## Background
We make warehouse equipment and sell it through dealers, who also install and service it. Their customers still push small racks about by hand. They ask for a low driverless robot that drives under a rack, lifts it, carries it and sets it down.

## Goals
- Carry 150 kg, with its centre up to 500 mm above the robot's top and up to 50 mm off the middle.
- Raise a rack until its feet clear the floor by 25 mm, within 10 s.
- Travel at 1.1 m/s or more when laden, and turn on the spot within a circle of 1.1 m.
- Run for 8 hours on a charge.
- Let a dealer change the battery in 30 minutes with hand tools.
- Parts and assembly together at no more than 12,000 euros, at 200 robots a year.

## Constraints
- The racks' underside is 280 mm above the floor. There are 650 mm between their legs, and they are 900 mm deep. The robot must fit wholly underneath.
- Own mass up to 135 kg.
- Dry indoor concrete floors, uneven, with sills up to 5 mm; 5 to 40 °C; jolts up to 5 g.
- ISO 3691-4, with persons detected all round to PL d. The moving top must not crush a hand.
- It must use the dealers' 24 V docks. These take two horizontal blades, 36 x 8 mm, one above the other at 28 mm pitch, centred 87.5 mm above the floor. The blades must reach 10 mm past everything else at that height.
- Our works has sheet-metal, machining, welding, painting, woodworking and assembly shops. Regular suppliers do castings, forgings, mouldings, extrusions, springs, gears, heat treatment, plating, cables and circuit boards.

---

### Thirty in, thirty up
The rack fixes the height. Its underside is at 280 mm and must rise by 25 mm, so the top has to reach 305 mm. I take 250 mm lowered and a stroke of 60 mm. That leaves 30 mm of air going in and gives 30 mm of lift. The robot will weigh about 120 kg, so laden it is 270 kg, or 2,650 N. Two cases size the running gear: a hard stop at 1.5 m/s² with a tall load, half as hard again as the quick stop that I set, and a caster meeting a 5 mm sill.

### Grip that grows with the load
A fixed axle at the rear and a steered wheel in front would swing the front corners round a circle of about 1.5 m. Two driven wheels at mid-length turn the robot about its own centre, and the corners sweep 0.92 m. Four casters then carry the ends.

Six wheels on a rigid frame would leave a drive wheel hanging over a hollow. Sprung drive wheels are the usual cure, but to bear 555 N each when laden, as worked out below, their two springs must push with 1,110 N. The empty robot weighs only 1,177 N, so its four casters would share less than 70 N and it would rock on its drive wheels. I hang the frame on three pivots without springs. Each side has a rocker with a front caster 180 mm ahead of its pivot and a drive wheel 125 mm behind it. A cross beam carries both rear casters. The rockers give the drive wheels 7 mm up and down, and the beam gives its casters 10 mm.

With the weight central, the rear pair bears 2,650 x 125 / 430 = 770 N and each rocker pivot 940 N. Of that, 180/305 goes to the drive wheel, about 555 N. At a friction of 0.6 the two wheels grip with 665 N. The hard stop needs 270 x 1.5 = 405 N. A 75 mm caster wheel needs 0.58 of its load to climb 5 mm, so a pair needs about 445 N.

On a 125 mm wheel the sill asks 14 N m a side and the stop 12.7 N m. A 400 W servo gives 1.27 N m at 3,000 rpm. Through 15:1 at 0.9 that is 17 N m at 200 rpm, or 1.3 m/s. At 10:1 it would give 11 N m, and every such sill would call on peak torque; at 20:1 the robot would reach only 0.98 m/s. The gearbox's own paired bearings carry the wheel. The tread is TPU, moulded on a turned aluminium hub and keyed by notches in its rim.

The rockers and the beam are 15 mm mild steel plate, laser cut. Each pivot is a ground C45 pin in two sealed 6004 bearings, whose seats are dowelled and bolted to the floor plate. Polyurethane buffers end the travel.

The frame is an 8 mm steel floor plate with 12 mm ribs tenoned in and welded. A cast aluminium chassis would be lighter, but the mass limit doesn't ask for it, and at 200 a year its pattern and machining would eat into the cost aim. Two PL d scanners already take a large share of that money, so nearly everything I make is cut, bent, welded or turned without tools of its own.

### Three screws that stay in step
The lift raises 150 kg and about 24 kg of its own moving parts, 1.7 kN. A scissor with 300 mm arms, folded to 50 mm, stands at under 10 degrees and would need about 10 kN of push. A single central screw leaves all tilting to the guides. I use three Tr20 x 4 screws on a radius of 138 mm, so the load stands on a wide base. A belt round them could jump a tooth and tilt the plate, so one 93-tooth central gear drives three 45-tooth gears.

The hard stop with the tall load raised puts at most 1.6 kN on one screw and pulls up on another with about 0.5 kN, if the guides take no share of the tilt. Each screw therefore stands on a thrust bearing and is held down by a ball bearing with 0.3 mm of end play. In the bronze nut, 22 mm of full thread gives about 620 mm² of flank, or 2.6 MPa.

A 200 W servo through 10:1 and a 17-tooth pinion turns the screws at 113 rpm, which is 7.5 mm/s. At an overall efficiency of 0.25 it can lift 6.6 kN, and I rate it at 6 kN. That is more than needed, but the motor shares its flange and clamp coupling with the drives. The thread's lead angle is 4 degrees, so it holds itself, and a brake stops creep.

Four 20 mm rods in bronze bushes take side loads. The lift base is aluminium, about 9 kg lighter than steel, while the lift head is steel. When both warm by 25 K, the rods' spacing shifts by about 0.08 mm, and the bushes have 0.17 mm of play for it. The top is a 12 mm aluminium plate.

### People round it, hands under it
From 1.3 m/s the robot needs 0.85 m to stop at 1.0 m/s², far more than a contact edge can give. It brakes at this rate with and without a rack, so one stopping distance serves both. Two safety scanners of 270 degrees stand at opposite corners and look out between deck and plate, 199 mm above the floor. Response 0.13 m, braking with a tenth more 0.94 m, scanner tolerance 0.10 m, a foot under the beam 0.15 m and the rack's overhang 0.05 m make 1.37 m, so the field is 1.40 m. Contact edges round both ends back them up.

Since the lift can press with 6 kN, a pressure-sensitive pad lines the plate's underside outside a bellows, and a touch stops the lift. Over the flat deck 40 mm stays open under the pad, but over the scanners' heads only 6 mm, so the pad covers these too.

The shell is 1.5 mm sheet steel, rolled at the corners. The deck cover is vacuum-formed ABS; an injection mould of 750 x 523 mm would never pay at this volume.

### Power, cables and the way in
The docks fix 24 V. A 40 Ah lithium iron phosphate pack feeds three servo drives through two contactors, and the logic through an isolated converter. The battery's and the computer's cables run along the right side, control and safety cables along the left, tied to two bridges, with slack loops at the rockers. Only the pad's lead reaches the plate, inside the bellows.

The welded frame comes first, then beam, rockers, wheels and casters. The lift is built on a bench, its screws meshed on timing pins so that the nuts stand level, and lowered in whole. Shell, deck, trays, battery, cover and plate follow. For a battery change, six plate screws, twelve cover screws and the two screws of the battery's bar come out. A window in the floor plate opens the lift motor from below.

### Against the brief
- Payload 150 kg: met. The lift has 6 kN for 1.7 kN, and the worst caster bears about 720 N of its 981 N, in the hard stop while reversing.
- Tall, offset load: to be tested. At 1.5 m/s² only about 170 N would stay on the rear pair, a thin margin. The quick stop is therefore set to 1.0 m/s², which leaves about 300 N there, and the spring brakes come on at 1.5 s, just after the 1.3 s stop. A power failure drops them at once. The tyres' grip allows 665 / 270 = 2.5 m/s², but the rear pair lifts at about 2.1 m/s², so the brakes' torque must be limited to the hard stop's 1.5 m/s² and then tested with this load too.
- Rack feet 25 mm clear within 10 s: met, 30 mm in 8 s.
- Speed and turning: met, 1.3 m/s for 1.1 m/s and 0.92 m for 1.1 m.
- Eight hours: missed. The pack holds 1,024 Wh; less a tenth in reserve and a tenth for losses, 829 Wh at an estimated 110 W lasts 7.5 hours. The pack must grow to 45 Ah, for 45 x 25.6 x 0.81 / 110 = 8.5 hours, perhaps with a larger tray; that is only 6% over, on an estimate, so the draw must be measured first.
- Battery change in 30 minutes: to be tested.
- Fit under the rack: met, 810 x 564 x 250 mm over blades and bumper, in a space of 900 x 650 x 280 mm.
- Mass: met, about 120 kg of the 135 kg allowed.
- Sills and uneven floors: to be tested; the sums rest on a friction of 0.6.
- Temperature and jolts: to be tested. At 5 g a laden caster would bear 5 x 385 = 1,925 N, twice its rating, so its maker must confirm that shock, or a stronger caster must go in.
- ISO 3691-4 and PL d: to be calculated and tested on the whole safety chain. A carried rack's legs stand in the driving fields, which must be cut out round them; what the legs then hide has to be worked out.
- Hand protection: missed. The pad guards the plate's underside, but nothing on top senses a hand between plate and rack. The lift must run only while both scanners see nobody within arm's reach of the rack; this field has to be worked out round the rack's legs. Two pairs of inputs would pick only four fields, and driving, turning and racks take them all, so each scanner has a third pair.
- Docks: met. The 36 x 8 mm blades, at 28 mm pitch and centred at 87.5 mm, stand 18 mm past all else at their height, where 10 mm is asked. They also stand 10 mm past the bumper, and so do the antennas, so only the rear scanner guards them. While the robot docks, at under 0.3 m/s, that scanner's field must still reach past both by the stopping distance. Response 0.03 m, braking 0.05 m, tolerance and foot 0.25 m and the blades' 0.01 m make 0.34 m, so this field reaches 0.35 m past the bumper; how late it can close at the dock has to be tested.
- Cost: not costed; parts and assembly must be priced against the 12,000 euros before release. The welded plate frame, the rolled shell and the formed cover serve it.

Some weak spots stay open. The lift has no hand crank, so a dead robot is lowered on the battery's reserve or a hand charger. If the lift's motor or drive fails, the rack stays up, so the screws need a hand drive. Without springs, the empty robot nods by up to 3.2 degrees when someone leans on the plate's front edge with about 0.5 kN; whether the bumper can then trap a foot has to be worked out. The cover's openings suit a scanner head of 50 mm; a wider one needs larger openings, which would cut into the foot of the hood beside them, so I must check the data sheet before ordering.

### Not yet in the model below
- Scanner field for the lift
- Point at which the docking field closes
- Cut-outs for a carried rack's legs in the driving fields
- Torque limit of the drive brakes
- Hand drive for the lift
- 45 Ah pack

All six hold up release, and the first four also any run among people.

design.py (build123d, millimetres) builds the pieces and their assembly, and ends with product, the parts list, where each made piece names the folder of its shop programs. Its other words: bodies: what moves as one, the first standing still; joins: how the copies of a body hold; joints: a tree, each at 0 in the pose drawn; stops: copies that meet at the end of a range; couples: gears, screws, belts and cables; rolls: how it runs on the floor; cables: drawn only; order: each copy with the way it comes from, and how far; show: about six seconds of the product at work; along: threaded on before the wire is fixed; slings: cloth or cord fast to two bodies; carries: the load of its use; yearly: how many are made in a year; spec: the ratings, loads, sizes and flows of such a product; drives: what moves each axis; tools: tool points with their payload; tolerances: datums, sizes and fits that matter, by piece. Part 1 of 4:

FILE: design.py
"""Lifting autonomous mobile robot, 150 kg payload. +x is the rear, -y the left side."""
import math

from build123d import *


def polar(r, angle):
    return r * math.cos(math.radians(angle)), r * math.sin(math.radians(angle))


def quad(x, y):
    return [(-x, -y), (-x, y), (x, -y), (x, y)]


def ring_of(d, count, start=0):
    return [polar(d / 2, start + k * 360 / count) for k in range(count)]


def both_sides(half):
    """A closed outline from its half at +y."""
    return half + [(x, -y, *r) for x, y, *r in reversed(half)]


SIDES = (-1, 1)
PITCH = {3: 0.5, 4: 0.7, 5: 0.8, 6: 1.0, 8: 1.25}
CLEAR = {3: 3.4, 4: 4.5, 5: 5.5, 6: 6.6, 8: 9.0}
CBORE = {4: 8.0, 5: 9.5, 8: 14.0}
SINK = {3: 6.9, 4: 9.2, 5: 11.4, 6: 13.6, 8: 18.2}
PRESS, K5, SLIP, PLAY, WELD_GAP, LEAD_IN = 0.04, 0.01, 0.01, 0.04, 0.2, 0.5  # fits are ground or fine-bored; of each bearing one ring is pressed and the other slips
SHEET, SHEET_R = 2, 2
EDGE_BREAK, LEDGE_BREAK = 0.3, 0.2  # brushed off the cut edges that a hand meets, less on the narrow ledge

# Top plate
PLATE_L, PLATE_W, PLATE_R, PLATE_T, HEIGHT = 750, 523, 60, 12, 250
PLATE_Z = HEIGHT - PLATE_T
PLATE_EDGE, PLATE_CBORE = 0.5, 8.5
LIFT_ANGLES = (0, 120, 240)
PLATE_HOLES = [polar(143, a + s * 15) for a in LIFT_ANGLES for s in SIDES]
SENSING_T, SENSING_INSET, SENSING_GAP = 5, 20, 1  # a pressure-sensitive pad lines the plate outside the bellows
GROOVE_X, GROOVE_Y, GROOVE_W, LID_SLOT = -90, (-214, -170), 4, (20, 10)  # the way of the pad's lead into the bellows

# Drive wheels
WHEEL_D, WHEEL_W, WHEEL_Y, HUB_D, TYRE_R = 125, 40, 228, 100, 7
CROWN_D, TYRE_SIDE, NOTCH_D, NOTCH_L = 111, 5, 8, 15  # the notched rib that keys the tread
NOTCHES = ring_of(CROWN_D, 6)
AXLE_Z = WHEEL_D / 2
CAP_PILOT, CAP_DEPTH, CAP_RIM, CAP_CBORE = 90, 7, 2, 6
CAP_HOLES, CAP_TURN = ring_of(25, 3), 81
HUB_HOLES, HUB_CBORE = ring_of(38, 6, 30), 9
HUB_RECESS_D, HUB_RECESS, OUTPUT_D, HUB_SEAT = 88, 6, 48, 8

# Grey shell: its top edge is one arc from end to end
SHELL_L, SHELL_W, SHELL_R, SHELL_T = 780, 544, 70, 1.5
SHELL_Z, SHELL_END_Z, SHELL_TOP = 50, 145, 185
CROWN_R = (SHELL_L / 2) ** 2 / (2 * (SHELL_TOP - SHELL_END_Z)) + (SHELL_TOP - SHELL_END_Z) / 2
CUTOUT_R, CUTOUT_FLARE, LEDGE_GAP = 66, 38, 2
CORNER_X, CORNER_Y = SHELL_L / 2 - SHELL_R, SHELL_W / 2 - SHELL_R
TAB_W, TAB_REACH, TAB_H, TAB_HOLE, TAB_SPACER = 40, 26.5, 25, 18.5, 20
TABS = [(x, math.copysign(SHELL_W / 2 - SHELL_T, y), 90 * y) for x, y in quad(215, 1)]
TABS += [(math.copysign(SHELL_L / 2 - SHELL_T, x), y, 90 - 90 * x) for x, y in quad(1, 100)]
TAB_FEET = [(x - polar(TAB_HOLE, a)[0], y - polar(TAB_HOLE, a)[1]) for x, y, a in TABS]

# Black deck, its cover and what stands in them
DECK_Z, DECK_TOP, COVER_T, COVER_EDGE, RING_T, RING_W = 140, 193, 3, 1, 4, 20
COVER_Z = DECK_TOP - COVER_T
RING_Z = COVER_Z - RING_T
HOOD_L, HOOD_W, HOOD_R, HOOD_TOP, HOOD_DRAFT, HOOD_BLEND = 556, 410, 40, 223, 3, 4
BELLOWS_INSET, BELLOWS_W, FOLDS, CLOTH, LID_T = 3, 20, 3, 0.8, 1.5  # the bellows closes the gap over the hood at every height
BELLOWS = (HOOD_L - 2 * BELLOWS_INSET, HOOD_W - 2 * BELLOWS_INSET, HOOD_R - BELLOWS_INSET)
LID_Z = PLATE_Z - LID_T
COVER_HOLES = quad(315, 250) + quad(362, 208) + [(0, -250), (0, 250), (-362, 0), (362, 0)]
POSTS, POST_AF, POST_TAPS = quad(185, 250), 14, 10
LIGHT = [(292, 176), (297, 166), (380, 150.5), (380, 160)]
LIGHT_Y, LENS_GAP, LED_T = 195, 0.2, 4
PANEL_Z, SOCKET_Y, ANTENNA_Y = 168, 86, 112
STOP_D, SOCKET_D, SMA_D, BUTTON_D, PANEL_PLAY = 16, 20, 6, 12, 0.3
BUTTON_AT = (218, -238)
KEY_SWITCH_D, KEY_SWITCH_Y = 16, -130  # brake release and reset, in the front of the deck
ISOLATOR, ISOLATOR_Y, ISOLATOR_NECK = (64, 32, 30), 148, 22  # the battery's main switch, in the front of the deck
ISOLATOR_HOLES, ISOLATOR_POLES = [(s * 24, 0) for s in SIDES], [(s * 17, 0) for s in SIDES]
TETHER = [(8, 10.5), (19, 10.5), (19, 4.5), (13, 4.5)]
SCANNER_AT, SCANNER_W, SCANNER_TURN, SCANNER_CUT, SCANNER_CUT_R = (311, 192), 50, 45, 54, 8
SCANNER_CASE, SCANNER_H, SCANNER_BEAM, SCANNER_HOLES = (80, 80, 50), 95, 67, quad(22, 22)  # a PL d safety scanner, with its case under the deck
SCAN_Z = 199  # under the 200 of a person who lies on the floor (ISO 3691-4)
SCANNER_Z = SCAN_Z - SCANNER_BEAM
SHELF_T, SHELF_R, SHELF_L, SHELF_WEB_Y, SHELF_TIP_Y, SHELF_DROP = 3, 4, 56, 46, 74, RING_Z - SCANNER_Z  # it hangs across the deck ring's corner by two ears
SHELF_BENDS = [(s * y, z - SHELF_T / 2) for s in SIDES for y, z in ((SHELF_TIP_Y, SHELF_DROP), (SHELF_WEB_Y, SHELF_DROP), (SHELF_WEB_Y, 0))[::-s]]
SHELF_OUTLINE = both_sides([(SHELF_L / 2, 54, 3), (8, SHELF_TIP_Y, 5), (-12, 54, 3), (-12, 30, 3), (-SHELF_L / 2, 30, 5)])
SHELF_HOLES = both_sides([(15, 60), (8, 67)])

# Charging block
CHARGE_W, CHARGE_H, CHARGE_HOLES = 150, 75, quad(66, 30)
CHARGE_Z = SHELL_Z + CHARGE_H / 2
BLADE_W, BLADE_T, BLADE_L, BLADE_PITCH, BLADE_TIP, BLADE_WINDOW = 36, 8, 30, 28, 1.5, (48, 15)
BLADE_Z = [s * BLADE_PITCH / 2 for s in SIDES]
INSULATOR, BLADE_POCKET, BLADE_SCREW_Y, CHARGE_WINDOW = (146, 72, 18), 8.5, 13, (56, 50)
BLADE_TAPS, TERMINAL_L, TERMINAL_HOLE = [(y, 0) for y in (-BLADE_SCREW_Y, 0, BLADE_SCREW_Y)], 15, (9, 10)  # the middle one takes the cable's brass post

# Welded frame and bumper
FLOOR_Z, FLOOR_T, FLOOR_R = 25, 8, 61
FLOOR_TOP = FLOOR_Z + FLOOR_T
RAIL_T, RAIL_H, RAIL_END, BUMPER_END, BUMPER_Z, BUMPER_H, CARRIER_T = 3, 22, 65, 78, 37, 22, 5
RAIL_R = FLOOR_R + WELD_GAP
RAIL_HOLE_X, RAIL_HOLE_Y, CARRIER_WEB, CARRIER_LIP, FOOT_W, FOOT_NECK = (130, 290), (-130, 0, 130), 2.5, 1, 10.4, 9  # the edge's T-foot covers its carrier's screws
ARCH_R, ARCH_Y = 80, (227, 258)
RIB_T, RIB_TOP, RIB_Y, FRONT_RIB_X, REAR_RIB_X, FRONT_RIB_W, REAR_RIB_H = 12, 100, 96, -174, 166, 360, 40
RIB_TAIL_X, RIB_TAIL_H = (186, 228), 65  # the side ribs' tails carry the power tray
RIB_H, SIDE_RIB_X = RIB_TOP - FLOOR_TOP, (FRONT_RIB_X + RIB_T / 2, RIB_TAIL_X[0])
TENON, SIDE_TENONS, FRONT_TENONS, REAR_TENONS = (30, 6), (-110, 190), (-145, 145), (-55, 55)
RIB_WINDOW, SIDE_WINDOWS, FRONT_WINDOWS = (50, 24), (-125, -20, 120), (0,)
WHEEL_WELL = [(-RAIL_END, 270), (-RAIL_END, 204, 4), (-44, 204, 4), (-44, 140, 8), (160, 140, 8), (160, 211, 8), (RAIL_END, 211, 4), (RAIL_END, 270)]
SERVICE_WINDOW = [(-150, -45, 10), (20, -45, 10), (20, 82, 10), (-150, 82, 10)]  # under the lift motor and its plugs

# The frame stands on three pivots, two rockers and a cross beam, so that all six wheels bear on an uneven floor.
CASTER_X, CASTER_Y, CASTER_H, CASTER_D, CASTER_TRAIL, CASTER_PLATE, CASTER_WELL = 305, 180, 100, 75, 22, (84, 5), 138
CASTER_HOLES = quad(32, 32)
PIVOT_Z, ROCK, ARM_T, MOUNT_T, MOUNT_HALF = AXLE_Z, 3.2, 15, 12, CASTER_PLATE[0] / 2
MOUNT_LEVEL = CASTER_H + MOUNT_T / 2 - PIVOT_Z

# A rocker carries a front caster on its nose and a drive wheel behind its pivot, 7 up or down between two buffers
PIVOT_X, ROCKER_Y, NOSE, NOSE_SLOT, NOSE_LAP = -125, 215.5, 128, 20, 38
BUFFER_X, BUFFER_Y, BUFFER_D, BUFFER_H, STEM_D, POST_HEAD = 112, 240, 20, 10, 10, 12
PAD_Z, PAD_T, PAD_W, PAD_REACH, PAD_HOLE, PAD_SCREWS = 57, 8, 40, 16, 13, (-12, 12)
PAD_TOP = PAD_Z + PAD_T
ARM_SEAT, TAIL_END = PAD_TOP - PIVOT_Z, BUFFER_X - PIVOT_X + PAD_W / 2
ROCKER_OUTLINE = [(-NOSE, 22, 3), (-105, 16, 20), (-22, -24, 25), (67, -24, 15), (93, -36, 12), (161, -36, 12), (185, ARM_SEAT, 10), (TAIL_END, ARM_SEAT, 1), (TAIL_END, 28, 6),
                  (161, 36, 40), (93, 36, 40), (-15, 30, 40), (-80, 66, 20), (-NOSE, 66, 3)]
NOSE_AT = (CASTER_X + PIVOT_X - NOSE, ROCKER_Y - CASTER_Y)  # from the caster's axis
BUFFER_Z = (FLOOR_TOP, PAD_TOP + PAD_Z - FLOOR_TOP - BUFFER_H)  # the pad has the same way to each
STEM_L = BUFFER_Z[1] + BUFFER_H - FLOOR_TOP
BUFFERS = [(BUFFER_X, s * BUFFER_Y) for s in SIDES]

# The cross beam carries both rear casters, 10 up or down between two bumpers
BEAM_X, BEAM_HUB_D, BEAM_HUB_L, BEAM_SPIGOT, EAR_W, MOUNT_TENON = 245, 40, 45, 35, 70, (40, 13)
BEAM_FACE = BEAM_X + ARM_T / 2
BEAM_PIVOT = (BEAM_FACE - BEAM_HUB_L / 2, 0)
STOP_Y, STOP_BUMPER = 110, (20, 15, 8)  # diameter, height, stud
BEAM_BUMPERS = [(BEAM_X, s * STOP_Y) for s in SIDES]
BEAM_SOLE = round(FLOOR_TOP + STOP_BUMPER[1] - PIVOT_Z + (STOP_Y + STOP_BUMPER[0] / 2) * math.tan(math.radians(ROCK)), 1)
BEAM_HALF = [(22, -27, 20), (75, BEAM_SOLE, 20), (142, BEAM_SOLE, 15), (172, 14, 15), (CASTER_Y + EAR_W / 2, 16, 5), (CASTER_Y + EAR_W / 2, 64, 5), (CASTER_Y - EAR_W / 2, 64, 5), (139, 25, 5), (22, 30, 40)]

# Each pivot is a pin in two sealed bearings
PIN_D, PIN_COLLAR, PIN_FLANGE, SEAT_GAP = 20, 25, (30, 3), 4
SEAT_T, SEAT_W, SEAT_FOOT, SEAT_FOOT_H, SEAT_SCREW, SEAT_RELIEF, SEAT_FLOAT = 15, 54, 80, 12, 33.5, 36, 0.15
SEAT_DOWEL, SEAT_DOWEL_X = (6, 16), 20
PIVOTS = [(PIVOT_X, s * ROCKER_Y, 0, ARM_T) for s in SIDES] + [(*BEAM_PIVOT, 90, BEAM_HUB_L)]  # x, y, turn, length of the eye
BEARINGS = {"6201": (12, 32, 10), "6004": (20, 42, 12), "6005": (25, 47, 12), "51103": (17, 30, 9)}
END_PLAY = 0.3  # of each lift screw: its nut clamps the 6201's inner ring on a shoulder, and loads no ball
PIVOT_BORE, SCREW_BORE = (BEARINGS["6004"][1] + SLIP, BEARINGS["6004"][2] + SEAT_FLOAT), (BEARINGS["6201"][1] + SLIP, BEARINGS["6201"][2] + END_PLAY)  # H7: diameter, depth
CENTRAL_BORE, CENTRAL_JOURNAL = BEARINGS["6005"][1] - 0.02, BEARINGS["6005"][0] - SLIP  # N7, g6

# 60 mm servo flange: pilot 50, four M5 on a circle of 70, shaft 14 with a 5 mm key
FLANGE, FLANGE_PILOT, FLANGE_T, FLANGE_HOLES, SHAFT_D, SHAFT_KEY = 60, 50, 8, ring_of(70, 4, 45), 14, 5
GEARBOX_DEPTH, GEARBOX_L, DRIVE_MOTOR_L, LIFT_MOTOR_L, MOTOR_TILT = 64, 85, 140, 115, 10
GEARBOX_Y = ROCKER_Y - ARM_T / 2
DRIVE_RATIO, LIFT_RATIO = 15, 10

# The motor's shaft slides into the gearbox's slit clamp hub, whose screw is driven through a plugged port
CLAMP_D, CLAMP_Z, CLAMP_BORE, CLAMP_SLIT, ADAPTER_L = 38, (5, 17), SHAFT_D + 0.02, 1.5, 18
CLAMP_SCREW_X, CLAMP_SEAT, CLAMP_SCREW_Z = -11, 5.5, sum(CLAMP_Z) / 2

# Lift: three Tr20 x 4 screws round one central gear
STROKE, OVERRUN, LEAD, SCREW_D = 60, 2, 4, 20
MODULE, CENTRAL_TEETH, SCREW_TEETH, PINION_TEETH, BACKLASH, GEAR_W = 2, 93, 45, 17, 0.1, 16
SCREW_RADIUS = MODULE * (CENTRAL_TEETH + SCREW_TEETH) / 2
SCREWS = [polar(SCREW_RADIUS, a) for a in LIFT_ANGLES]
PINION_ANGLE = 8 * 360 / CENTRAL_TEETH
PINION_AT = polar(MODULE * (CENTRAL_TEETH + PINION_TEETH) / 2, PINION_ANGLE)
BASE_T, THRUST_POCKET, BASE_RELIEF, BASE_CBORE, SPOT_FACE = 20, 4, 25, 6, 0.5
THRUST_SHOULDER, SHOULDER_PLACE = 22, 0.05  # the bore of a 51103's housing shoulder (Da), and the tolerance on its height
BASE_TOP = RIB_TOP + BASE_T
GEAR_Z = BASE_TOP - THRUST_POCKET + BEARINGS["51103"][2]
BASE_OUTLINE = both_sides([(183, 26, 10), (176, 44, 10), (176, 120, 20), (18, 120, 20), (-116, 198, 42), (-116, 120, 4), (-184, 120, 20)])  # shuts the guard from below
SIDE_BOLTS, FRONT_BOLTS, DOWEL_X, DOWEL = (50, 100), (-45, 45), 75, (6, 20)
DOWEL_HOLE, DOWEL_SLOT, DOWEL_DEPTH = 6.1, 9, 11  # a hole on the left and a slot on the right, so the dowels' pitch may stray
BASE_BOLTS = [(x, s * RIB_Y) for x in SIDE_BOLTS for s in SIDES] + [(FRONT_RIB_X, y) for y in FRONT_BOLTS]
DOWELS = [(DOWEL_X, s * RIB_Y) for s in SIDES]
GEAR_BORE, KEY, COLLAR_D, COLLAR_H, RELIEF_W, SCREW_TOP, LOCK_D, LOCK_L, LOCKNUT = 18, (6, 14), 26, 3, 6, 110, 12, 10, (21, 7.6)
NUT_Z = GEAR_Z + GEAR_W + COLLAR_H + OVERRUN
NUT_L, NUT_D, NUT_FLANGE, NUT_CBORE, CARRIER_D, CARRIER_HOLES = 28, 30, 10, 4.5, 50, ring_of(40, 3, 60)
THREAD_DEPTH, THREAD_CLEAR, THREAD_PLAY = 2.25, 0.25, 0.1
NUT_MOUTH = 3  # both ends are chamfered past the thread's root, so it leaves no feather edge
TIMING_D, TIMING_R = 5, 30  # a pin through gear and base clocks each screw while it is meshed
TIMING_HOLES = [polar(SCREW_RADIUS + TIMING_R, a) for a in LIFT_ANGLES]
HEAD_T, HEAD_PILOT, HEAD_WINDOW, HEAD_CBORE, HEAD_BORE, ACCESS_D = 12, 2, 170, 5.5, 24, 11
HEAD_Z = LID_Z - HEAD_T
HEAD_OUTLINE = both_sides([(168, 106, 15), (-10, 156, 40), (-105, 156, 20), (-165, 106, 20)])
CARRIER_L = HEAD_Z + HEAD_PILOT - NUT_Z - NUT_FLANGE
CENTRAL_HUB, CENTRAL_LIP, CENTRAL_HOLES, CENTRAL_HOLE_D = (66, 4), (42, 2), ring_of(120, 6), 25
STUB_D, STUB_L, STUB_COLLAR, STUB_END = 20, 19, 30, 4
CENTRAL_BEARING_Z = GEAR_Z + GEAR_W - CENTRAL_LIP[1] - BEARINGS["6005"][2]
SHAFT_CLIP, BORE_CLIP = (23.9, 1.2, 1.3), (49.5, 1.75, 1.85)  # DIN 471 25 and DIN 472 47: groove diameter, thickness, groove width
PINION_W = GEAR_W + 1
GUIDES, ROD_D, BUSH_D, BUSH_L = quad(145, 88), 20, 26, 50
BUSH_BORE = ROD_D + 0.2  # 0.17 of play once pressed: room for four rods' places, and for 25 K between aluminium base and steel head
TUBE_D, TUBE_L, TUBE_LIP, TUBE_FLANGE, TUBE_SPIGOT, TUBE_HOLES = 34, 102, 2, (56, 8), (32, 4), ring_of(45, 3, 30)
TUBE_Z = BASE_TOP - SPOT_FACE
BUSH_Z = TUBE_Z + TUBE_L - TUBE_LIP - BUSH_L
ROD_Z = BUSH_Z - STROKE - OVERRUN
ROD_L = HEAD_Z + HEAD_PILOT - ROD_Z
WASHER_D, WASHER_T = 25, 4
GUARD_R, GUARD_SPACER, SKIRT_H, GUARD_HOLES = 50, 30, 21, ring_of(216, 3, 85)
SENSOR_X, SENSOR_D, SENSOR_FACE, SENSOR_SLIDE, SENSOR_STAND_W = -136, 12, 8, 6, 26
STAND_BENDS, STAND_HOLES = [(30, BASE_TOP + 1), (-11, BASE_TOP + 1), (-11, 222)], [(SENSOR_X + s * 6, 22) for s in SIDES]
FLAG_X, FLAG_STEM, FLAG_NOTCH, FLAG_LUG = (-160, -128), -149, 17, (137, 149)
FLAG_BENDS, FLAG_HOLES = [(34, HEAD_Z - 1), (11, HEAD_Z - 1), (11, FLAG_LUG[0])], [(-153, 25), (-135, 25)]
SENSOR_Z = (FLAG_LUG[0], FLAG_LUG[1] + STROKE)  # each trips on the lug's leading edge, and is set in its slot

# Battery and electrics
BATTERY, BATTERY_X, TRAY_LIP, LIP_X = (150, 216, 143), -273, 20, 76.5
BATTERY_Z = FLOOR_TOP + SHEET
POLE_D, POLE_H, POLE_PLUG, POLE_BARREL, BARREL_Z = 16, 10, (22, 30), (15, 30), 22  # diameter and length of the touch-proof plugs' caps and barrels
TRAY_BENDS = [(-LIP_X, TRAY_LIP), (-LIP_X, 1), (LIP_X, 1), (LIP_X, TRAY_LIP)]
BAR, BAR_X, BAR_SPACER, BAR_HOLES, FOAM = (24, 246, 4), 23, 150, [(0, s * 114.5) for s in SIDES], (20, 200, 10)  # the foam is squeezed to 7
BAR_POSTS = [(BATTERY_X + BAR_X, y) for _, y in BAR_HOLES]
TRAY_T, POWER_TRAY_X, POWER_TRAY_W, POWER_X, SAFETY_X, POWER_BOLT_X, POWER_POST_X = 3, (190, 335), 264, 239, 313, 212, 280
POWER_POSTS = [(POWER_POST_X, s * RIB_Y) for s in SIDES]
POWER_Z = FLOOR_TOP + RIB_TAIL_H + TRAY_T
DRIVES_AT, CONVERTER_AT, DRIVE_FUSES_AT, MINUS_AT, FUSES_AT = [(POWER_X, y) for y in (-70, -37, -4)], *[(POWER_X, y) for y in (-118, 24, 83, 117)]
CONTACTORS_AT, (SAFETY_AT, CAMERA_AT, RESISTOR_AT, DIODE_AT) = [(209, 56), (259, 56)], [(SAFETY_X, y) for y in (-70, 0, 56, 108)]
LONG_FEET, SHORT_FEET, CROSS_FEET, CAMERA_FEET = [(-35, 0), (35, 0)], [(-14, 0), (14, 0)], [(0, -16), (0, 16)], quad(16, 16)
POWER_UNITS = ((DRIVES_AT + [CONVERTER_AT, DRIVE_FUSES_AT, MINUS_AT, FUSES_AT], LONG_FEET), (CONTACTORS_AT, SHORT_FEET), ([SAFETY_AT, RESISTOR_AT, DIODE_AT], CROSS_FEET), ([CAMERA_AT], CAMERA_FEET))
POWER_HOLES = [(x + u, y + v) for places, feet in POWER_UNITS for x, y in places for u, v in feet]
CAMERA_LENS, CAMERA_WELL = 30, (72, 90)  # the lens is 98 over the floor, and sees 94 x 118 of it
LOGIC_AT, LOGIC_X, LOGIC_W, LOGIC_CORNER, LOGIC_SPACER, LOGIC_FEET = (-196, 184), (-54, 70), 108, 20, 120, [(63, -14), (6, 48), (-29, -48)]
LOGIC_Z = FLOOR_TOP + LOGIC_SPACER + TRAY_T
LOGIC_POSTS = [(LOGIC_AT[0] + u, s * (LOGIC_AT[1] + v)) for u, v in LOGIC_FEET for s in SIDES]
BOARD, BOARD_R, BOARD_HOLES, BOARD_SPACER = (100, 84, 1.6), 3, quad(44, 36), 8
PLUG_H = 7  # JST
PLUGS = {"battery": (-30, 35), "computer": (-14, 35), "low limit": (3, 35), "high limit": (18, 35), "drives": (32, 35), "speaker": (43, 16), "supply": (43, 0),
         "rear lights": (30, -35), "pendant": (14, -35), "safety": (-6, -35), "front lights": (-28, -35), "button": (-43, -11), "remote": (-43, 11)}
BRIDGE_SPACER, BRIDGE_X, BRIDGE_Y, BRIDGE_FEET, TIE_SLOT = 140, (-72, 92), (176, 246), [(40, 131), (84, 131), (-62, 196)], (10, 4)
BRIDGE_LUG = [(-45, BRIDGE_Y[0]), (32, 124), (BRIDGE_X[1], 124)]  # clear of the lift, which comes out between the bridges
LUG_TIE = (70, 160)  # one more slot for a cable tie
BRIDGE_POSTS = [(x, s * y) for s in SIDES for x, y in BRIDGE_FEET]
BRIDGE_Z = FLOOR_TOP + BRIDGE_SPACER
EDGE_LEAD_X, EDGE_LEAD_Z, EDGE_LEAD_HOLE = 155, 39, 6
SPEAKER_AT, SPEAKER_H, SPEAKER_HOLES, SPEAKER_WELL = (110, -20), 24, quad(22, 22), 44


def turned_to(x, y, angle, points):
    c, s = polar(1, angle)
    return [(x + u * c - v * s, y + u * s + v * c) for u, v in points]


SEAT_BOLTS = [p for x, y, a, eye in PIVOTS for p in turned_to(x, y, a, quad(SEAT_SCREW, (eye + SEAT_T) / 2 + SEAT_GAP))]
SEAT_DOWELS = [p for x, y, a, eye in PIVOTS for half in (0, 180) for p in turned_to(x, y, a + half, [(SEAT_DOWEL_X, (eye + SEAT_T) / 2 + SEAT_GAP)])]
SPEAKER_BOLTS = turned_to(*SPEAKER_AT, 0, SPEAKER_HOLES)
FLOOR_TAPS = {
    4: SPEAKER_BOLTS,
    5: TAB_FEET + LOGIC_POSTS + BRIDGE_POSTS + POWER_POSTS,
    6: SEAT_BOLTS + BAR_POSTS + BEAM_BUMPERS,
}
FLOOR_SINKS = {5: BUFFERS, 6: POSTS}
TUBE_BOLTS = [p for x, y in GUIDES for p in turned_to(x, y, 0, TUBE_HOLES)]
CARRIER_BOLTS = [p for (x, y), a in zip(SCREWS, LIFT_ANGLES) for p in turned_to(x, y, a, CARRIER_HOLES)]
LIFT_GEARBOX_BOLTS = turned_to(*PINION_AT, 0, FLANGE_HOLES)
ROCKER_AXLE = (-PIVOT_X, AXLE_Z - PIVOT_Z)
ROCKER_BOLTS = turned_to(*ROCKER_AXLE, MOTOR_TILT, FLANGE_HOLES)
ROCKER_TAPS = [BUFFER_X - PIVOT_X + u for u in PAD_SCREWS]
PAD_BOLTS = [(u, ROCKER_Y - BUFFER_Y) for u in PAD_SCREWS]
UP = (Align.CENTER, Align.CENTER, Align.MIN)
DOWN = (Align.CENTER, Align.CENTER, Align.MAX)


# ---------------------------------------------------------------- sketches and features
def outline(corners):
    """A polygon whose corners (x, y, radius) are rounded."""
    with BuildSketch() as sketch:
        with BuildLine():
            Polyline([c[:2] for c in corners], close=True)
        make_face()
        for x, y, radius in (c for c in corners if len(c) == 3):
            fillet(sketch.vertices().sort_by_distance((x, y, 0))[0], radius)
    return sketch.sketch


def strip(line, thickness=SHEET, radius=SHEET_R):
    """The section of a sheet that is bent at right angles along its centre line."""
    ways = [(Vector(b) - Vector(a)).normalized() for a, b in zip(line, line[1:])]
    left, right = [], []
    for point, before, after in zip(line, [None] + ways, ways + [None]):
        aside = sum((Vector(-w.Y, w.X) for w in (before, after) if w is not None), Vector()) * (thickness / 2)
        turn = before.cross(after).Z if before is not None and after is not None else 0
        for side, sign in ((left, 1), (right, -1)):
            corner = Vector(point) + aside * sign
            side.append((corner.X, corner.Y) + ((radius + thickness * (turn * sign < 0),) if turn else ()))
    return outline(right + left[::-1])


def half_section(corners):
    """The half section of a round piece about z, from corners (diameter, z) or (diameter, z, chamfer)."""
    with BuildSketch(Plane.XZ) as sketch:
        with BuildLine():
            Polyline([(c[0] / 2, c[1]) for c in corners], close=True)
        make_face()
        for d, z, size in (c for c in corners if len(c) == 3):
            chamfer(sketch.vertices().sort_by_distance((d / 2, z, 0))[0], size)
    return sketch.sketch


def band(radius, thickness, x=CORNER_X, y=CORNER_Y):
    """A closed band round the four corner centres; radius is the outer one."""
    with BuildSketch() as sketch:
        RectangleRounded(2 * (x + radius), 2 * (y + radius), radius)
        inner = radius - thickness
        RectangleRounded(2 * (x + inner), 2 * (y + inner), inner, mode=Mode.SUBTRACT)
    return sketch.sketch


def deck_band(inset, thickness):
    return band(PLATE_R - inset, thickness, PLATE_L / 2 - PLATE_R, PLATE_W / 2 - PLATE_R)


def gear_outline(teeth):
    """Involute teeth of 20 degrees with round roots; one tooth is centred on +x."""
    pitch_r = MODULE * teeth / 2
    base_r, root_r, tip_r = pitch_r * math.cos(math.radians(20)), pitch_r - 1.25 * MODULE, pitch_r + MODULE
    involute = lambda r: math.degrees(math.tan(a := math.acos(min(base_r / r, 1))) - a)
    half = lambda r: 90 / teeth - math.degrees(BACKLASH / 2 / pitch_r) + involute(pitch_r) - involute(r)
    foot_r = root_r + 0.36 * MODULE
    flank = [(r, half(r)) for r in (foot_r + (tip_r - foot_r) * k / 5 for k in range(6))]
    root = min(half(foot_r) + math.degrees(0.36 * MODULE / root_r), 175 / teeth)
    with BuildLine() as tooth:
        for s in SIDES:
            Spline([polar(r, s * a) for r, a in flank])
            TangentArc(polar(root_r, s * root), polar(foot_r, s * half(foot_r)), tangent=polar(1, s * (root - 90)))
        RadiusArc(polar(tip_r, -half(tip_r)), polar(tip_r, half(tip_r)), -tip_r)
        RadiusArc(polar(root_r, root), polar(root_r, 360 / teeth - root), -root_r)
    return Face(Wire([edge.rotate(Axis.Z, k * 360 / teeth) for k in range(teeth) for edge in tooth.edges()]))


def thread_groove(root_r, crest_r, z):
    """One turn of a 30 degree trapezoidal groove, right-handed, that starts on +x at z."""
    mean_r, out = SCREW_D / 2 - LEAD / 4, math.copysign(1, crest_r - root_r)
    half = lambda r: (LEAD / 2 + THREAD_PLAY) / 2 + out * (r - mean_r) * math.tan(math.radians(15))
    mouth_r = crest_r + out * 0.3
    with BuildPart() as turn:
        with BuildLine() as path:
            Helix(LEAD, LEAD, mean_r, center=(0, 0, z))
        section = outline([(root_r, z - half(root_r)), (mouth_r, z - half(mouth_r)), (mouth_r, z + half(mouth_r)), (root_r, z + half(root_r))])
        sweep(Plane.XZ * section, path.line, is_frenet=True)
    return turn.part


def drilled(d, depth):
    Cylinder(d / 2, depth, align=DOWN, mode=Mode.SUBTRACT)


def tapped(size, depth):
    """A blind thread, drilled three pitches deeper."""
    drilled(size, depth)
    drilled(size - PITCH[size], depth + 3 * PITCH[size])


def counterbored(size, head_depth, depth):
    drilled(CBORE[size], head_depth)
    drilled(CLEAR[size], depth)


def countersunk(size, depth):
    Cone(CLEAR[size] / 2, SINK[size] / 2, (SINK[size] - CLEAR[size]) / 2, align=DOWN, mode=Mode.SUBTRACT)
    drilled(CLEAR[size], depth)


def seat(d, depth):
    """A bore with a chamfered mouth."""
    Cone(d / 2, d / 2 + LEAD_IN, LEAD_IN, align=DOWN, mode=Mode.SUBTRACT)
    drilled(d, depth)


def break_edges(piece):
    """Takes the sharp edges off a laser-cut blank, on its top and its underside."""
    levels = piece.edges().group_by(Axis.Z)
    chamfer(levels[0] + levels[-1], EDGE_BREAK)


def on_top(points, z):
    return [Pos(x, y, z) for x, y in points]


def underneath(points, z=0):
    return [Pos(x, y, z) * Rot(180, 0, 0) for x, y in points]


def facing(point, way, x_dir=None):
    return Plane(origin=point, x_dir=x_dir, z_dir=way).location


# ---------------------------------------------------------------- plate, shell and deck
def make_top_plate():
    with BuildPart() as plate:
        with BuildSketch():
            RectangleRounded(PLATE_L, PLATE_W, PLATE_R)
        extrude(amount=PLATE_T)
        chamfer(plate.edges().filter_by(Axis.Z, reverse=True), PLATE_EDGE)
        with Locations(on_top(PLATE_HOLES, PLATE_T)):
            counterbored(8, PLATE_CBORE, PLATE_T)
            seat(CBORE[8], PLATE_CBORE)
        with BuildSketch():
            with Locations((GROOVE_X, sum(GROOVE_Y) / 2)):
                SlotCenterToCenter(GROOVE_Y[1] - GROOVE_Y[0], GROOVE_W, rotation=90)
        extrude(amount=GROOVE_W, mode=Mode.SUBTRACT)
    return plate.part


def crown(drop=0):
    """All that lies under the shell's arched top edge, seen from the side."""
    with BuildSketch(Plane.XZ) as side:
        with Locations((0, SHELL_TOP - CROWN_R)):
            Circle(CROWN_R - drop)
    return side.sketch


def make_shell_wall():
    with BuildPart() as wall:
        extrude(Pos(0, 0, SHELL_Z) * band(SHELL_R, SHELL_T), SHELL_TOP - SHELL_Z + 1)
        extrude(crown(), SHELL_W, both=True, mode=Mode.INTERSECT)
        with BuildSketch(Plane.XZ) as cutout:
            with Locations((0, AXLE_Z)):
                Circle(CUTOUT_R)
            Rectangle(4 * CUTOUT_R, SHELL_Z, align=(Align.CENTER, Align.MIN))
            fillet([v for v in cutout.vertices() if abs(v.Y - SHELL_Z) < 0.01 and abs(v.X) < CUTOUT_R], CUTOUT_FLARE)
        extrude(amount=SHELL_W, both=True, mode=Mode.SUBTRACT)
        top = wall.faces().sort_by(Axis.Z)[-1]
        hem = [edge for edge in wall.edges() if edge.bounding_box().max.Z < AXLE_Z + CUTOUT_R + 1 and edge.length > 2 * SHELL_T]
        chamfer(top.edges() + hem, EDGE_BREAK)
        with BuildSketch(Plane.YZ.offset(SHELL_L / 2)):
            with Locations((0, CHARGE_Z)):
                RectangleRounded(*CHARGE_WINDOW, 4)
                with Locations(CHARGE_HOLES):
                    Circle(CLEAR[4] / 2)
        extrude(amount=-SHELL_T, mode=Mode.SUBTRACT)
    return wall.part


def make_shell_ledge():
    inset = SHELL_T + WELD_GAP
    with BuildPart() as ledge:
        with BuildSketch():
            RectangleRounded(SHELL_L - 2 * inset, SHELL_W - 2 * inset, SHELL_R - inset)
            RectangleRounded(PLATE_L + 2 * LEDGE_GAP, PLATE_W + 2 * LEDGE_GAP, PLATE_R + LEDGE_GAP, mode=Mode.SUBTRACT)
        extrude(amount=SHELL_TOP + 1)
        extrude(crown(), SHELL_W, both=True, mode=Mode.INTERSECT)
        extrude(crown(SHELL_T), SHELL_W, both=True, mode=Mode.SUBTRACT)
        chamfer([edge for face in ledge.faces().sort_by(SortBy.AREA)[-2:] for edge in face.edges()], LEDGE_BREAK)
    return ledge.part


TAB_BENDS = [(-TAB_REACH, SHEET / 2), (-SHEET / 2, SHEET / 2), (-SHEET / 2, TAB_H)]


def make_shell_tab():
    with BuildPart() as tab:
        extrude(Plane.XZ * strip(TAB_BENDS), TAB_W / 2, both=True)
        with Locations((-TAB_HOLE, 0, SHEET)):
            drilled(CLEAR[6], SHEET)
    return tab.part


def light_prism(grow, hand=1):
    """What a corner light takes up, across the rear corner at +y (hand 1) or -y."""
    with BuildPart() as prism:
        with BuildSketch(Plane.XZ.offset(-hand * (LIGHT_Y - grow))):
            add(outline(LIGHT))
            if grow:
                offset(amount=grow, kind=Kind.INTERSECTION)
        extrude(amount=PLATE_W / 2, dir=(0, hand, 0))
    return prism.part


PANEL_HOLES = [(0, STOP_D)] + [(s * SOCKET_Y, SOCKET_D) for s in SIDES] + [(s * ANTENNA_Y, SMA_D) for s in SIDES]
KEY_SWITCH_AT, ISOLATOR_AT = [facing((-PLATE_L / 2, y, PANEL_Z), (-1, 0, 0), (0, 1, 0)) for y in (KEY_SWITCH_Y, ISOLATOR_Y)]


def make_deck_band():
    with BuildPart() as deck:
        extrude(Pos(0, 0, DECK_Z) * deck_band(0, SHEET), COVER_Z - DECK_Z)
        break_edges(deck)
        with PolarLocations(0, 2):
            add([light_prism(0, hand) for hand in SIDES], mode=Mode.SUBTRACT)
        rims = [edge for face in deck.faces(Select.LAST) if face.geom_type == GeomType.PLANE and face.area < SHEET * PLATE_W for edge in face.edges()]
        chamfer([edge for edge in set(rims) if rims.count(edge) == 1], EDGE_BREAK)
        for y, d in PANEL_HOLES:
            with Locations(facing((PLATE_L / 2, y, PANEL_Z), (1, 0, 0))):
                drilled(d + PANEL_PLAY, SHEET)
        with Locations(KEY_SWITCH_AT):
            drilled(KEY_SWITCH_D + PANEL_PLAY, SHEET)
        with Locations(ISOLATOR_AT):
            drilled(ISOLATOR_NECK + PANEL_PLAY, SHEET)
            with Locations(ISOLATOR_HOLES):
                drilled(CLEAR[4], SHEET)
    return deck.part


SHELF_TAPS = turned_to(*SCANNER_AT, SCANNER_TURN, SHELF_HOLES)
RING_TAPS = COVER_HOLES + SHELF_TAPS + turned_to(0, 0, 180, SHELF_TAPS)


def make_deck_ring():
    with BuildPart() as ring:
        extrude(deck_band(SHEET + WELD_GAP, RING_W), RING_T)
        with Locations(on_top(RING_TAPS, RING_T)):
            drilled(3, RING_T)
        with Locations(on_top(POSTS, RING_T)):
            countersunk(4, RING_T)
        with Locations((*BUTTON_AT, RING_T)):
            drilled(2 * BUTTON_D, RING_T)
    return ring.part


def hood_form(inset, margin=0):
    """The solid under the cover's outer face (inset 0) or inner face (inset COVER_T)."""
    height, top = HOOD_TOP - DECK_TOP, COVER_T - inset
    with BuildPart() as form:
        with BuildSketch(Plane.XY.offset(top)):
            RectangleRounded(PLATE_L + 2 * margin, PLATE_W + 2 * margin, PLATE_R)
        extrude(amount=-10 - top)
        with BuildSketch(Plane.XY.offset(top)):
            RectangleRounded(HOOD_L - 2 * inset, HOOD_W - 2 * inset, HOOD_R - inset)
        extrude(amount=height, taper=HOOD_DRAFT)
        fillet(form.edges().group_by(Axis.Z)[-1], HOOD_BLEND + COVER_T - inset)
        fillet(form.faces().filter_by(Plane.XY).sort_by(Axis.Z)[1].inner_wires()[0].edges(), HOOD_BLEND + inset)
    return form.part


def hood_opening():
    with BuildSketch() as opening:
        RectangleRounded(*BELLOWS)
        offset(amount=-BELLOWS_W)
    return opening.sketch


SCANNERS = [(s * SCANNER_AT[0], s * SCANNER_AT[1]) for s in SIDES]


def make_deck_cover():
    with BuildPart() as cover:
        add(hood_form(0))
        chamfer(cover.faces().filter_by(Plane.XY).sort_by(Axis.Z)[1].outer_wire().edges(), COVER_EDGE)
        add(hood_form(COVER_T, margin=10), mode=Mode.SUBTRACT)
        extrude(hood_opening(), HOOD_TOP, dir=(0, 0, 1), mode=Mode.SUBTRACT)
        with BuildSketch():
            with Locations(SCANNERS):
                RectangleRounded(SCANNER_CUT, SCANNER_CUT, SCANNER_CUT_R, rotation=SCANNER_TURN)
            with Locations(BUTTON_AT):
                Circle((BUTTON_D + PANEL_PLAY) / 2)
        extrude(amount=2 * COVER_T, mode=Mode.SUBTRACT)
        with Locations(on_top(COVER_HOLES, COVER_T)):
            countersunk(3, COVER_T)
    return cover.part


def make_bellows_lid():
    """It is clamped between head and plate, and comes off with the cover and the bellows."""
    with BuildPart() as lid:
        with BuildSketch():
            RectangleRounded(*BELLOWS)
            for d, places in ((HEAD_WINDOW, [(0, 0)]), (HEAD_BORE, SCREWS), (CLEAR[8], PLATE_HOLES)):
                with Locations(places):
                    Circle(d / 2, mode=Mode.SUBTRACT)
            with Locations((GROOVE_X, GROOVE_Y[1])):
                SlotOverall(*LID_SLOT, rotation=90, mode=Mode.SUBTRACT)
        extrude(amount=LID_T)
    return lid.part


def make_lens(hand=1):
    with BuildPart() as lens:
        extrude(Pos(0, 0, DECK_Z) * deck_band(0, SHEET), COVER_Z - DECK_Z)
        add(light_prism(-LENS_GAP, hand), mode=Mode.INTERSECT)
    return lens.part


def make_mirrored_lens():
    with BuildPart() as lens:
        add(mirror(make_lens(), Plane.XZ, mode=Mode.PRIVATE))
    return lens.part


def make_scanner_shelf():
    """A cradle; the scanner stands on z = 0 and looks along +x."""
    with BuildPart() as shelf:
        extrude(Plane.YZ * strip(SHELF_BENDS, SHELF_T, SHELF_R), SHELF_L, both=True)
        extrude(outline(SHELF_OUTLINE), SHELF_DROP, both=True, mode=Mode.INTERSECT)
        with Locations(SCANNER_HOLES):
            drilled(CLEAR[4], SHELF_T)
        with Locations(on_top(SHELF_HOLES, SHELF_DROP)):
            drilled(CLEAR[3], SHELF_T)
    return shelf.part


def make_charge_plate():
    with BuildPart() as plate:
        with BuildSketch():
            RectangleRounded(CHARGE_W, CHARGE_H, 2)
            with Locations([(0, z) for z in BLADE_Z]):
                RectangleRounded(*BLADE_WINDOW, 1, mode=Mode.SUBTRACT)
            with Locations(CHARGE_HOLES):
                Circle(CLEAR[4] / 2, mode=Mode.SUBTRACT)
        extrude(amount=SHEET)
    return plate.part


BLADE_BOLTS, BLADE_POSTS = [(s * BLADE_SCREW_Y, z) for z in BLADE_Z for s in SIDES], [(0, z) for z in BLADE_Z]
BLADE_SLOT = (BLADE_W + BLADE_T + 1, BLADE_T + 0.2)


def make_insulator():
    with BuildPart() as block:
        with BuildSketch():
            RectangleRounded(*INSULATOR[:2], 4)
        extrude(amount=-INSULATOR[2])
        with BuildSketch():
            with Locations([(0, z) for z in BLADE_Z]):
                SlotOverall(*BLADE_SLOT)
        extrude(amount=-BLADE_POCKET, mode=Mode.SUBTRACT)
        with Locations(CHARGE_HOLES):
            drilled(4, INSULATOR[2])
        with Locations(BLADE_BOLTS):
            drilled(CLEAR[4], INSULATOR[2])
        with Locations(underneath(BLADE_POSTS, -INSULATOR[2])):
            drilled(*TERMINAL_HOLE)
    return block.part


def make_blade():
    with BuildPart() as blade:
        Box(BLADE_W, BLADE_T, BLADE_L, align=UP)
        chamfer(blade.edges().group_by(Axis.Z)[-1], BLADE_TIP)
        with Locations(underneath(BLADE_TAPS)):
            tapped(4, 9)
    return blade.part


# ---------------------------------------------------------------- wheels
HUB_RIM = [(HUB_D, 0), (HUB_D, TYRE_SIDE), (CROWN_D, TYRE_SIDE), (CROWN_D, WHEEL_W - TYRE_SIDE), (HUB_D, WHEEL_W - TYRE_SIDE), (HUB_D, WHEEL_W)]

def hub_blank():
    """The hub without its screw holes."""
    web = WHEEL_W - CAP_DEPTH
    with BuildPart() as blank:
        revolve(half_section([(0, HUB_SEAT), (OUTPUT_D + PLAY, HUB_SEAT), (OUTPUT_D + PLAY, HUB_RECESS, LEAD_IN), (HUB_RECESS_D, HUB_RECESS), (HUB_RECESS_D, 0, LEAD_IN),
                              *HUB_RIM, (CAP_PILOT, WHEEL_W, LEAD_IN), (CAP_PILOT, web), (0, web)]), Axis.Z)
        with Locations(on_top(NOTCHES, WHEEL_W - TYRE_SIDE)):
            drilled(NOTCH_D, NOTCH_L)
    return blank.part


def make_wheel_hub():
    web = WHEEL_W - CAP_DEPTH
    with BuildPart() as hub:
        add(hub_blank())
        with Locations(on_top(HUB_HOLES, web)):
            counterbored(5, HUB_CBORE, web)
        with Locations(on_top(CAP_HOLES, web)):
            tapped(5, 11)
    return hub.part


def make_tyre():
    with BuildPart() as tyre:
        revolve(Plane.XZ * outline([(WHEEL_D / 2, 0, TYRE_R), (WHEEL_D / 2, WHEEL_W, TYRE_R)] + [(d / 2, z) for d, z in reversed(HUB_RIM)]), Axis.Z)
        with Locations(on_top(NOTCHES, WHEEL_W - TYRE_SIDE)):
            Cylinder(NOTCH_D / 2, NOTCH_L, align=DOWN)
    return tyre.part


CAP_T = CAP_DEPTH + CAP_RIM


def make_hub_cap():
    with BuildPart() as cap:
        pilot = CAP_PILOT - 0.1
        revolve(half_section([(0, 0), (pilot, 0, 1), (pilot, CAP_DEPTH + 0.1), (HUB_D - 0.5, CAP_DEPTH + 0.1), (HUB_D - 0.5, CAP_T, 0.8), (0, CAP_T)]), Axis.Z)
        with Locations(on_top(CAP_HOLES, CAP_T)):
            counterbored(5, CAP_CBORE, CAP_T)
    return cap.part


# ---------------------------------------------------------------- welded frame
def make_floor_plate():
    slot = (TENON[0] + WELD_GAP, RIB_T + WELD_GAP)
    with BuildPart() as floor:
        with BuildSketch():
            RectangleRounded(2 * (CORNER_X + FLOOR_R), 2 * (CORNER_Y + FLOOR_R), FLOOR_R)
            for s in SIDES:
                add(outline([(x, s * y, *r) for x, y, *r in WHEEL_WELL]), mode=Mode.SUBTRACT)
            with Locations(quad(CASTER_X, CASTER_Y)):
                Circle(CASTER_WELL / 2, mode=Mode.SUBTRACT)
            add(outline(SERVICE_WINDOW), mode=Mode.SUBTRACT)
            with Locations(CAMERA_AT):
                RectangleRounded(*CAMERA_WELL, 10, mode=Mode.SUBTRACT)
            with Locations(SPEAKER_AT):
                Circle(SPEAKER_WELL / 2, mode=Mode.SUBTRACT)
            with Locations([(x, s * RIB_Y) for x in SIDE_TENONS for s in SIDES]):
                Rectangle(*slot, mode=Mode.SUBTRACT)
            with Locations([(FRONT_RIB_X, y) for y in FRONT_TENONS] + [(REAR_RIB_X, y) for y in REAR_TENONS]):
                Rectangle(*slot, rotation=90, mode=Mode.SUBTRACT)
        extrude(amount=FLOOR_T)
        break_edges(floor)
        for size, places in FLOOR_TAPS.items():
            with Locations(underneath(places)):
                seat(size, FLOOR_T)
        for size, places in FLOOR_SINKS.items():
            with Locations(underneath(places)):
                countersunk(size, FLOOR_T)
        with Locations(underneath(SEAT_DOWELS)):
            seat(SEAT_DOWEL[0], FLOOR_T)
    return floor.part


def rib_outline(corners, tenons, windows):
    with BuildSketch() as rib:
        add(outline(corners))
        with Locations([(x, 0) for x in tenons]):
            Rectangle(*TENON, align=(Align.CENTER, Align.MAX))
        for x in windows:
            with Locations((x, RIB_H / 2 - 3)):
                SlotOverall(*RIB_WINDOW, mode=Mode.SUBTRACT)
    return rib.sketch


def rib_edge(places, height=RIB_H):
    return [facing((x, height, RIB_T / 2), (0, 1, 0)) for x in places]


def make_side_rib():
    front, (step, rear) = SIDE_RIB_X[0], RIB_TAIL_X
    with BuildPart() as rib:
        extrude(rib_outline([(front, 0), (rear, 0), (rear, RIB_TAIL_H, 3), (step, RIB_TAIL_H), (step, RIB_H), (front, RIB_H)], SIDE_TENONS, SIDE_WINDOWS), RIB_T, dir=(0, 0, 1))
        with Locations(rib_edge(SIDE_BOLTS)):
            tapped(6, 12)
        with Locations(rib_edge([POWER_BOLT_X], RIB_TAIL_H)):
            tapped(5, 11)
        with Locations(rib_edge([DOWEL_X])):
            drilled(DOWEL[0], DOWEL[1] / 2)
    return rib.part


def make_front_rib():
    end, shoulder = FRONT_RIB_W / 2, RIB_Y + 25
    with BuildPart() as rib:
        extrude(rib_outline([(-end, 0), (end, 0), (end, RIB_H / 2, 5), (shoulder, RIB_H, 20), (-shoulder, RIB_H, 20), (-end, RIB_H / 2, 5)], FRONT_TENONS, FRONT_WINDOWS), RIB_T, dir=(0, 0, 1))
        with Locations(rib_edge(FRONT_BOLTS)):
            tapped(6, 12)
    return rib.part


def make_rear_rib():
    end = RIB_Y - RIB_T / 2
    with BuildPart() as rib:
        extrude(rib_outline([(-end, 0), (end, 0), (end, REAR_RIB_H), (-end, REAR_RIB_H)], REAR_TENONS, ()), RIB_T, dir=(0, 0, 1))
    return rib.part


RAIL_FACE = RAIL_R + RAIL_T
WEB_FACE, CARRIER_FACE = RAIL_FACE + CARRIER_WEB, RAIL_FACE + CARRIER_T


def rail_points(radius):
    """The seven bumper screws of one end, on the face at that corner radius, pointing outward."""
    side = [((x, s * (CORNER_Y + radius), BUMPER_Z), (0, s, 0)) for x in RAIL_HOLE_X for s in SIDES]
    return side + [((CORNER_X + radius, y, BUMPER_Z), (1, 0, 0)) for y in RAIL_HOLE_Y]


def rail_run(face, thickness, z, height, end):
    """One end's U, with the holes for the edge's lead; face is its outer corner radius."""
    with BuildPart() as run:
        extrude(Pos(0, 0, z) * band(face, thickness), height)
        split(bisect_by=Plane.YZ.offset(end))
        with Locations([facing((EDGE_LEAD_X, s * (CORNER_Y + face), EDGE_LEAD_Z), (0, s, 0)) for s in SIDES]):
            drilled(EDGE_LEAD_HOLE, thickness)
    return run.part


def rail_blank():
    with BuildPart() as blank:
        add(rail_run(RAIL_FACE, RAIL_T, FLOOR_Z, RAIL_H, RAIL_END))
        break_edges(blank)
    return blank.part


def make_bumper_rail():
    with BuildPart() as rail:
        add(rail_blank())
        with Locations([facing(*place) for place in rail_points(RAIL_FACE)]):
            drilled(3, RAIL_T)
    return rail.part


def make_wheel_arch():
    with BuildPart() as arch:
        with BuildSketch(Plane.XZ):
            for radius, mode in ((ARCH_R + RAIL_T, Mode.ADD), (ARCH_R, Mode.SUBTRACT)):
                Circle(radius, mode=mode)
                Rectangle(2 * radius, 2 * radius, align=(Align.CENTER, Align.MAX), mode=mode)
            split(bisect_by=Plane.XZ.offset(AXLE_Z - FLOOR_TOP), keep=Keep.BOTTOM)
        extrude(amount=ARCH_Y[1] - ARCH_Y[0], dir=(0, 1, 0))
    return arch.part


POST_L = RING_Z - FLOOR_TOP


def make_deck_post():
    with BuildPart() as post:
        with BuildSketch():
            RegularPolygon(POST_AF / 2, 6, major_radius=False)
        extrude(amount=POST_L)
        with Locations(underneath([(0, 0)])):
            tapped(6, POST_TAPS)
        with Locations((0, 0, POST_L)):
            tapped(4, POST_TAPS)
    return post.part


# ---------------------------------------------------------------- suspension
def make_rocker():
    with BuildPart() as rocker:
        with BuildSketch():
            add(outline(ROCKER_OUTLINE))
            with Locations((-NOSE, MOUNT_LEVEL)):
                Rectangle(2 * NOSE_SLOT, MOUNT_T + WELD_GAP, mode=Mode.SUBTRACT)
        extrude(amount=ARM_T, dir=(0, 0, 1))
        break_edges(rocker)
        with Locations((0, 0, ARM_T)):
            seat(PIN_COLLAR, ARM_T)
        with Locations((*ROCKER_AXLE, ARM_T)):
            seat(FLANGE_PILOT + PLAY, ARM_T)
        with Locations(on_top(ROCKER_BOLTS, ARM_T)):
            drilled(CLEAR[5], ARM_T)
        with Locations([facing((x, ARM_SEAT, ARM_T / 2), (0, -1, 0)) for x in ROCKER_TAPS]):
            tapped(6, 14)
    return rocker.part


def make_rocker_pad():
    inner = ROCKER_Y - ARM_T / 2 - BUFFER_Y
    with BuildPart() as pad:
        with BuildSketch():
            add(outline([(-PAD_W / 2, inner, 3), (PAD_W / 2, inner, 3), (PAD_W / 2, PAD_REACH, 12), (-PAD_W / 2, PAD_REACH, 12)]))
            Circle(PAD_HOLE / 2, mode=Mode.SUBTRACT)
        extrude(amount=PAD_T, dir=(0, 0, 1))
        with Locations(on_top(PAD_BOLTS, PAD_T)):
            drilled(CLEAR[6], PAD_T)
    return pad.part


def make_buffer_post():
    with BuildPart() as post:
        revolve(half_section([(0, 0), (STEM_D, 0, LEAD_IN), (STEM_D, STEM_L), (BUFFER_D, STEM_L, LEAD_IN), (BUFFER_D, STEM_L + POST_HEAD, 1), (0, STEM_L + POST_HEAD)]), Axis.Z)
        with Locations(underneath([(0, 0)])):
            tapped(5, 14)
    return post.part


def make_front_caster_mount():
    """It is cross-halved into the rocker's nose and welded; turned over, it fits the other side."""
    (x, y), half = NOSE_AT, MOUNT_HALF
    end = x + NOSE_LAP
    with BuildPart() as mount:
        with BuildSketch():
            add(outline([(-half, -half, 8), (half, -half, 8), (end, y - 20, 8), (end, y + 20, 3), (half, y + 20, 8), (half - 18, half, 8), (-half, half, 8)]))
            with Locations((end, y)):
                Rectangle(2 * (NOSE_LAP - NOSE_SLOT), ARM_T + WELD_GAP, mode=Mode.SUBTRACT)
        extrude(amount=MOUNT_T, dir=(0, 0, 1))
        with Locations(on_top(CASTER_HOLES, MOUNT_T)):
            drilled(8, MOUNT_T)
    return mount.part


def make_rear_caster_mount():
    """Its tenon goes into the cross beam's ear and is welded."""
    shoulder, half = BEAM_FACE - CASTER_X, MOUNT_HALF
    with BuildPart() as mount:
        with BuildSketch():
            add(outline(both_sides([(half, half, 8), (-half, half, 8), (shoulder, EAR_W / 2 - 5)])))
            with Locations((shoulder, 0)):
                Rectangle(MOUNT_TENON[1], MOUNT_TENON[0], align=(Align.MAX, Align.CENTER))
        extrude(amount=MOUNT_T, dir=(0, 0, 1))
        with Locations(on_top(CASTER_HOLES, MOUNT_T)):
            drilled(8, MOUNT_T)
    return mount.part


def make_cross_beam():
    with BuildPart() as beam:
        with BuildSketch():
            add(outline(BEAM_HALF + [(-y, z, r) for y, z, r in reversed(BEAM_HALF)]))
            Circle((BEAM_SPIGOT + WELD_GAP) / 2, mode=Mode.SUBTRACT)
            with Locations([(s * CASTER_Y, MOUNT_LEVEL) for s in SIDES]):
                Rectangle(MOUNT_TENON[0] + WELD_GAP, MOUNT_T + WELD_GAP, mode=Mode.SUBTRACT)
        extrude(amount=ARM_T, dir=(0, 0, 1))
    return beam.part


def make_beam_hub(bore=PIN_COLLAR):
    """It is welded to the cross beam round its shoulder, and then reamed for the pin."""
    shoulder = BEAM_HUB_L - ARM_T
    with BuildPart() as hub:
        revolve(half_section([(bore, 0), (BEAM_HUB_D, 0, 1), (BEAM_HUB_D, shoulder), (BEAM_SPIGOT, shoulder), (BEAM_SPIGOT, BEAM_HUB_L, 1), (bore, BEAM_HUB_L)]), Axis.Z)
        with Locations((0, 0, BEAM_HUB_L)):
            Cone(bore / 2, PIN_COLLAR / 2 + LEAD_IN, (PIN_COLLAR - bore) / 2 + LEAD_IN, align=DOWN, mode=Mode.SUBTRACT)
    return hub.part


def make_pivot_pin(eye=ARM_T):
    """It is pressed into an eye of that length, up to its flange."""
    shoulder, journal, collar = eye / 2 + SEAT_GAP, PIN_D + K5, PIN_COLLAR + PRESS
    end, flange, flange_top = shoulder + BEARINGS["6004"][2], PIN_FLANGE[0], eye / 2 + PIN_FLANGE[1]
    with BuildPart() as pin:
        revolve(half_section([(0, -end), (journal, -end, 0.8), (journal, -shoulder), (collar, -shoulder, LEAD_IN), (collar, eye / 2), (flange, eye / 2), (flange, flange_top, LEAD_IN),
                              (PIN_COLLAR, flange_top), (PIN_COLLAR, shoulder), (journal, shoulder), (journal, end, 0.8), (0, end)]), Axis.Z)
    return pin.part


def make_beam_pin():
    return make_pivot_pin(BEAM_HUB_L)


SEAT_BASE = FLOOR_TOP - PIVOT_Z
SEAT_OUTLINE = [(-SEAT_FOOT / 2, SEAT_BASE), (SEAT_FOOT / 2, SEAT_BASE), (SEAT_FOOT / 2, SEAT_BASE + SEAT_FOOT_H, 1), (SEAT_W / 2, SEAT_BASE + SEAT_FOOT_H, 1), (SEAT_W / 2, SEAT_W / 2, 20)]
SEAT_OUTLINE += [(-x, y, r) for x, y, r in reversed(SEAT_OUTLINE[2:])]
SEAT_DOWEL_HOLE = (SEAT_DOWEL[0] + 0.02, SEAT_DOWEL[1] - FLOOR_T + 2)


def make_bearing_seat():
    with BuildPart() as block:
        extrude(outline(SEAT_OUTLINE), SEAT_T, dir=(0, 0, -1))
        seat(*PIVOT_BORE)
        drilled(SEAT_RELIEF, SEAT_T)
        with Locations([facing((s * SEAT_SCREW, SEAT_BASE + SEAT_FOOT_H, -SEAT_T / 2), (0, 1, 0)) for s in SIDES]):
            drilled(CLEAR[6], SEAT_FOOT_H)
        with Locations(facing((SEAT_DOWEL_X, SEAT_BASE, -SEAT_T / 2), (0, -1, 0))):
            seat(*SEAT_DOWEL_HOLE)
    return block.part
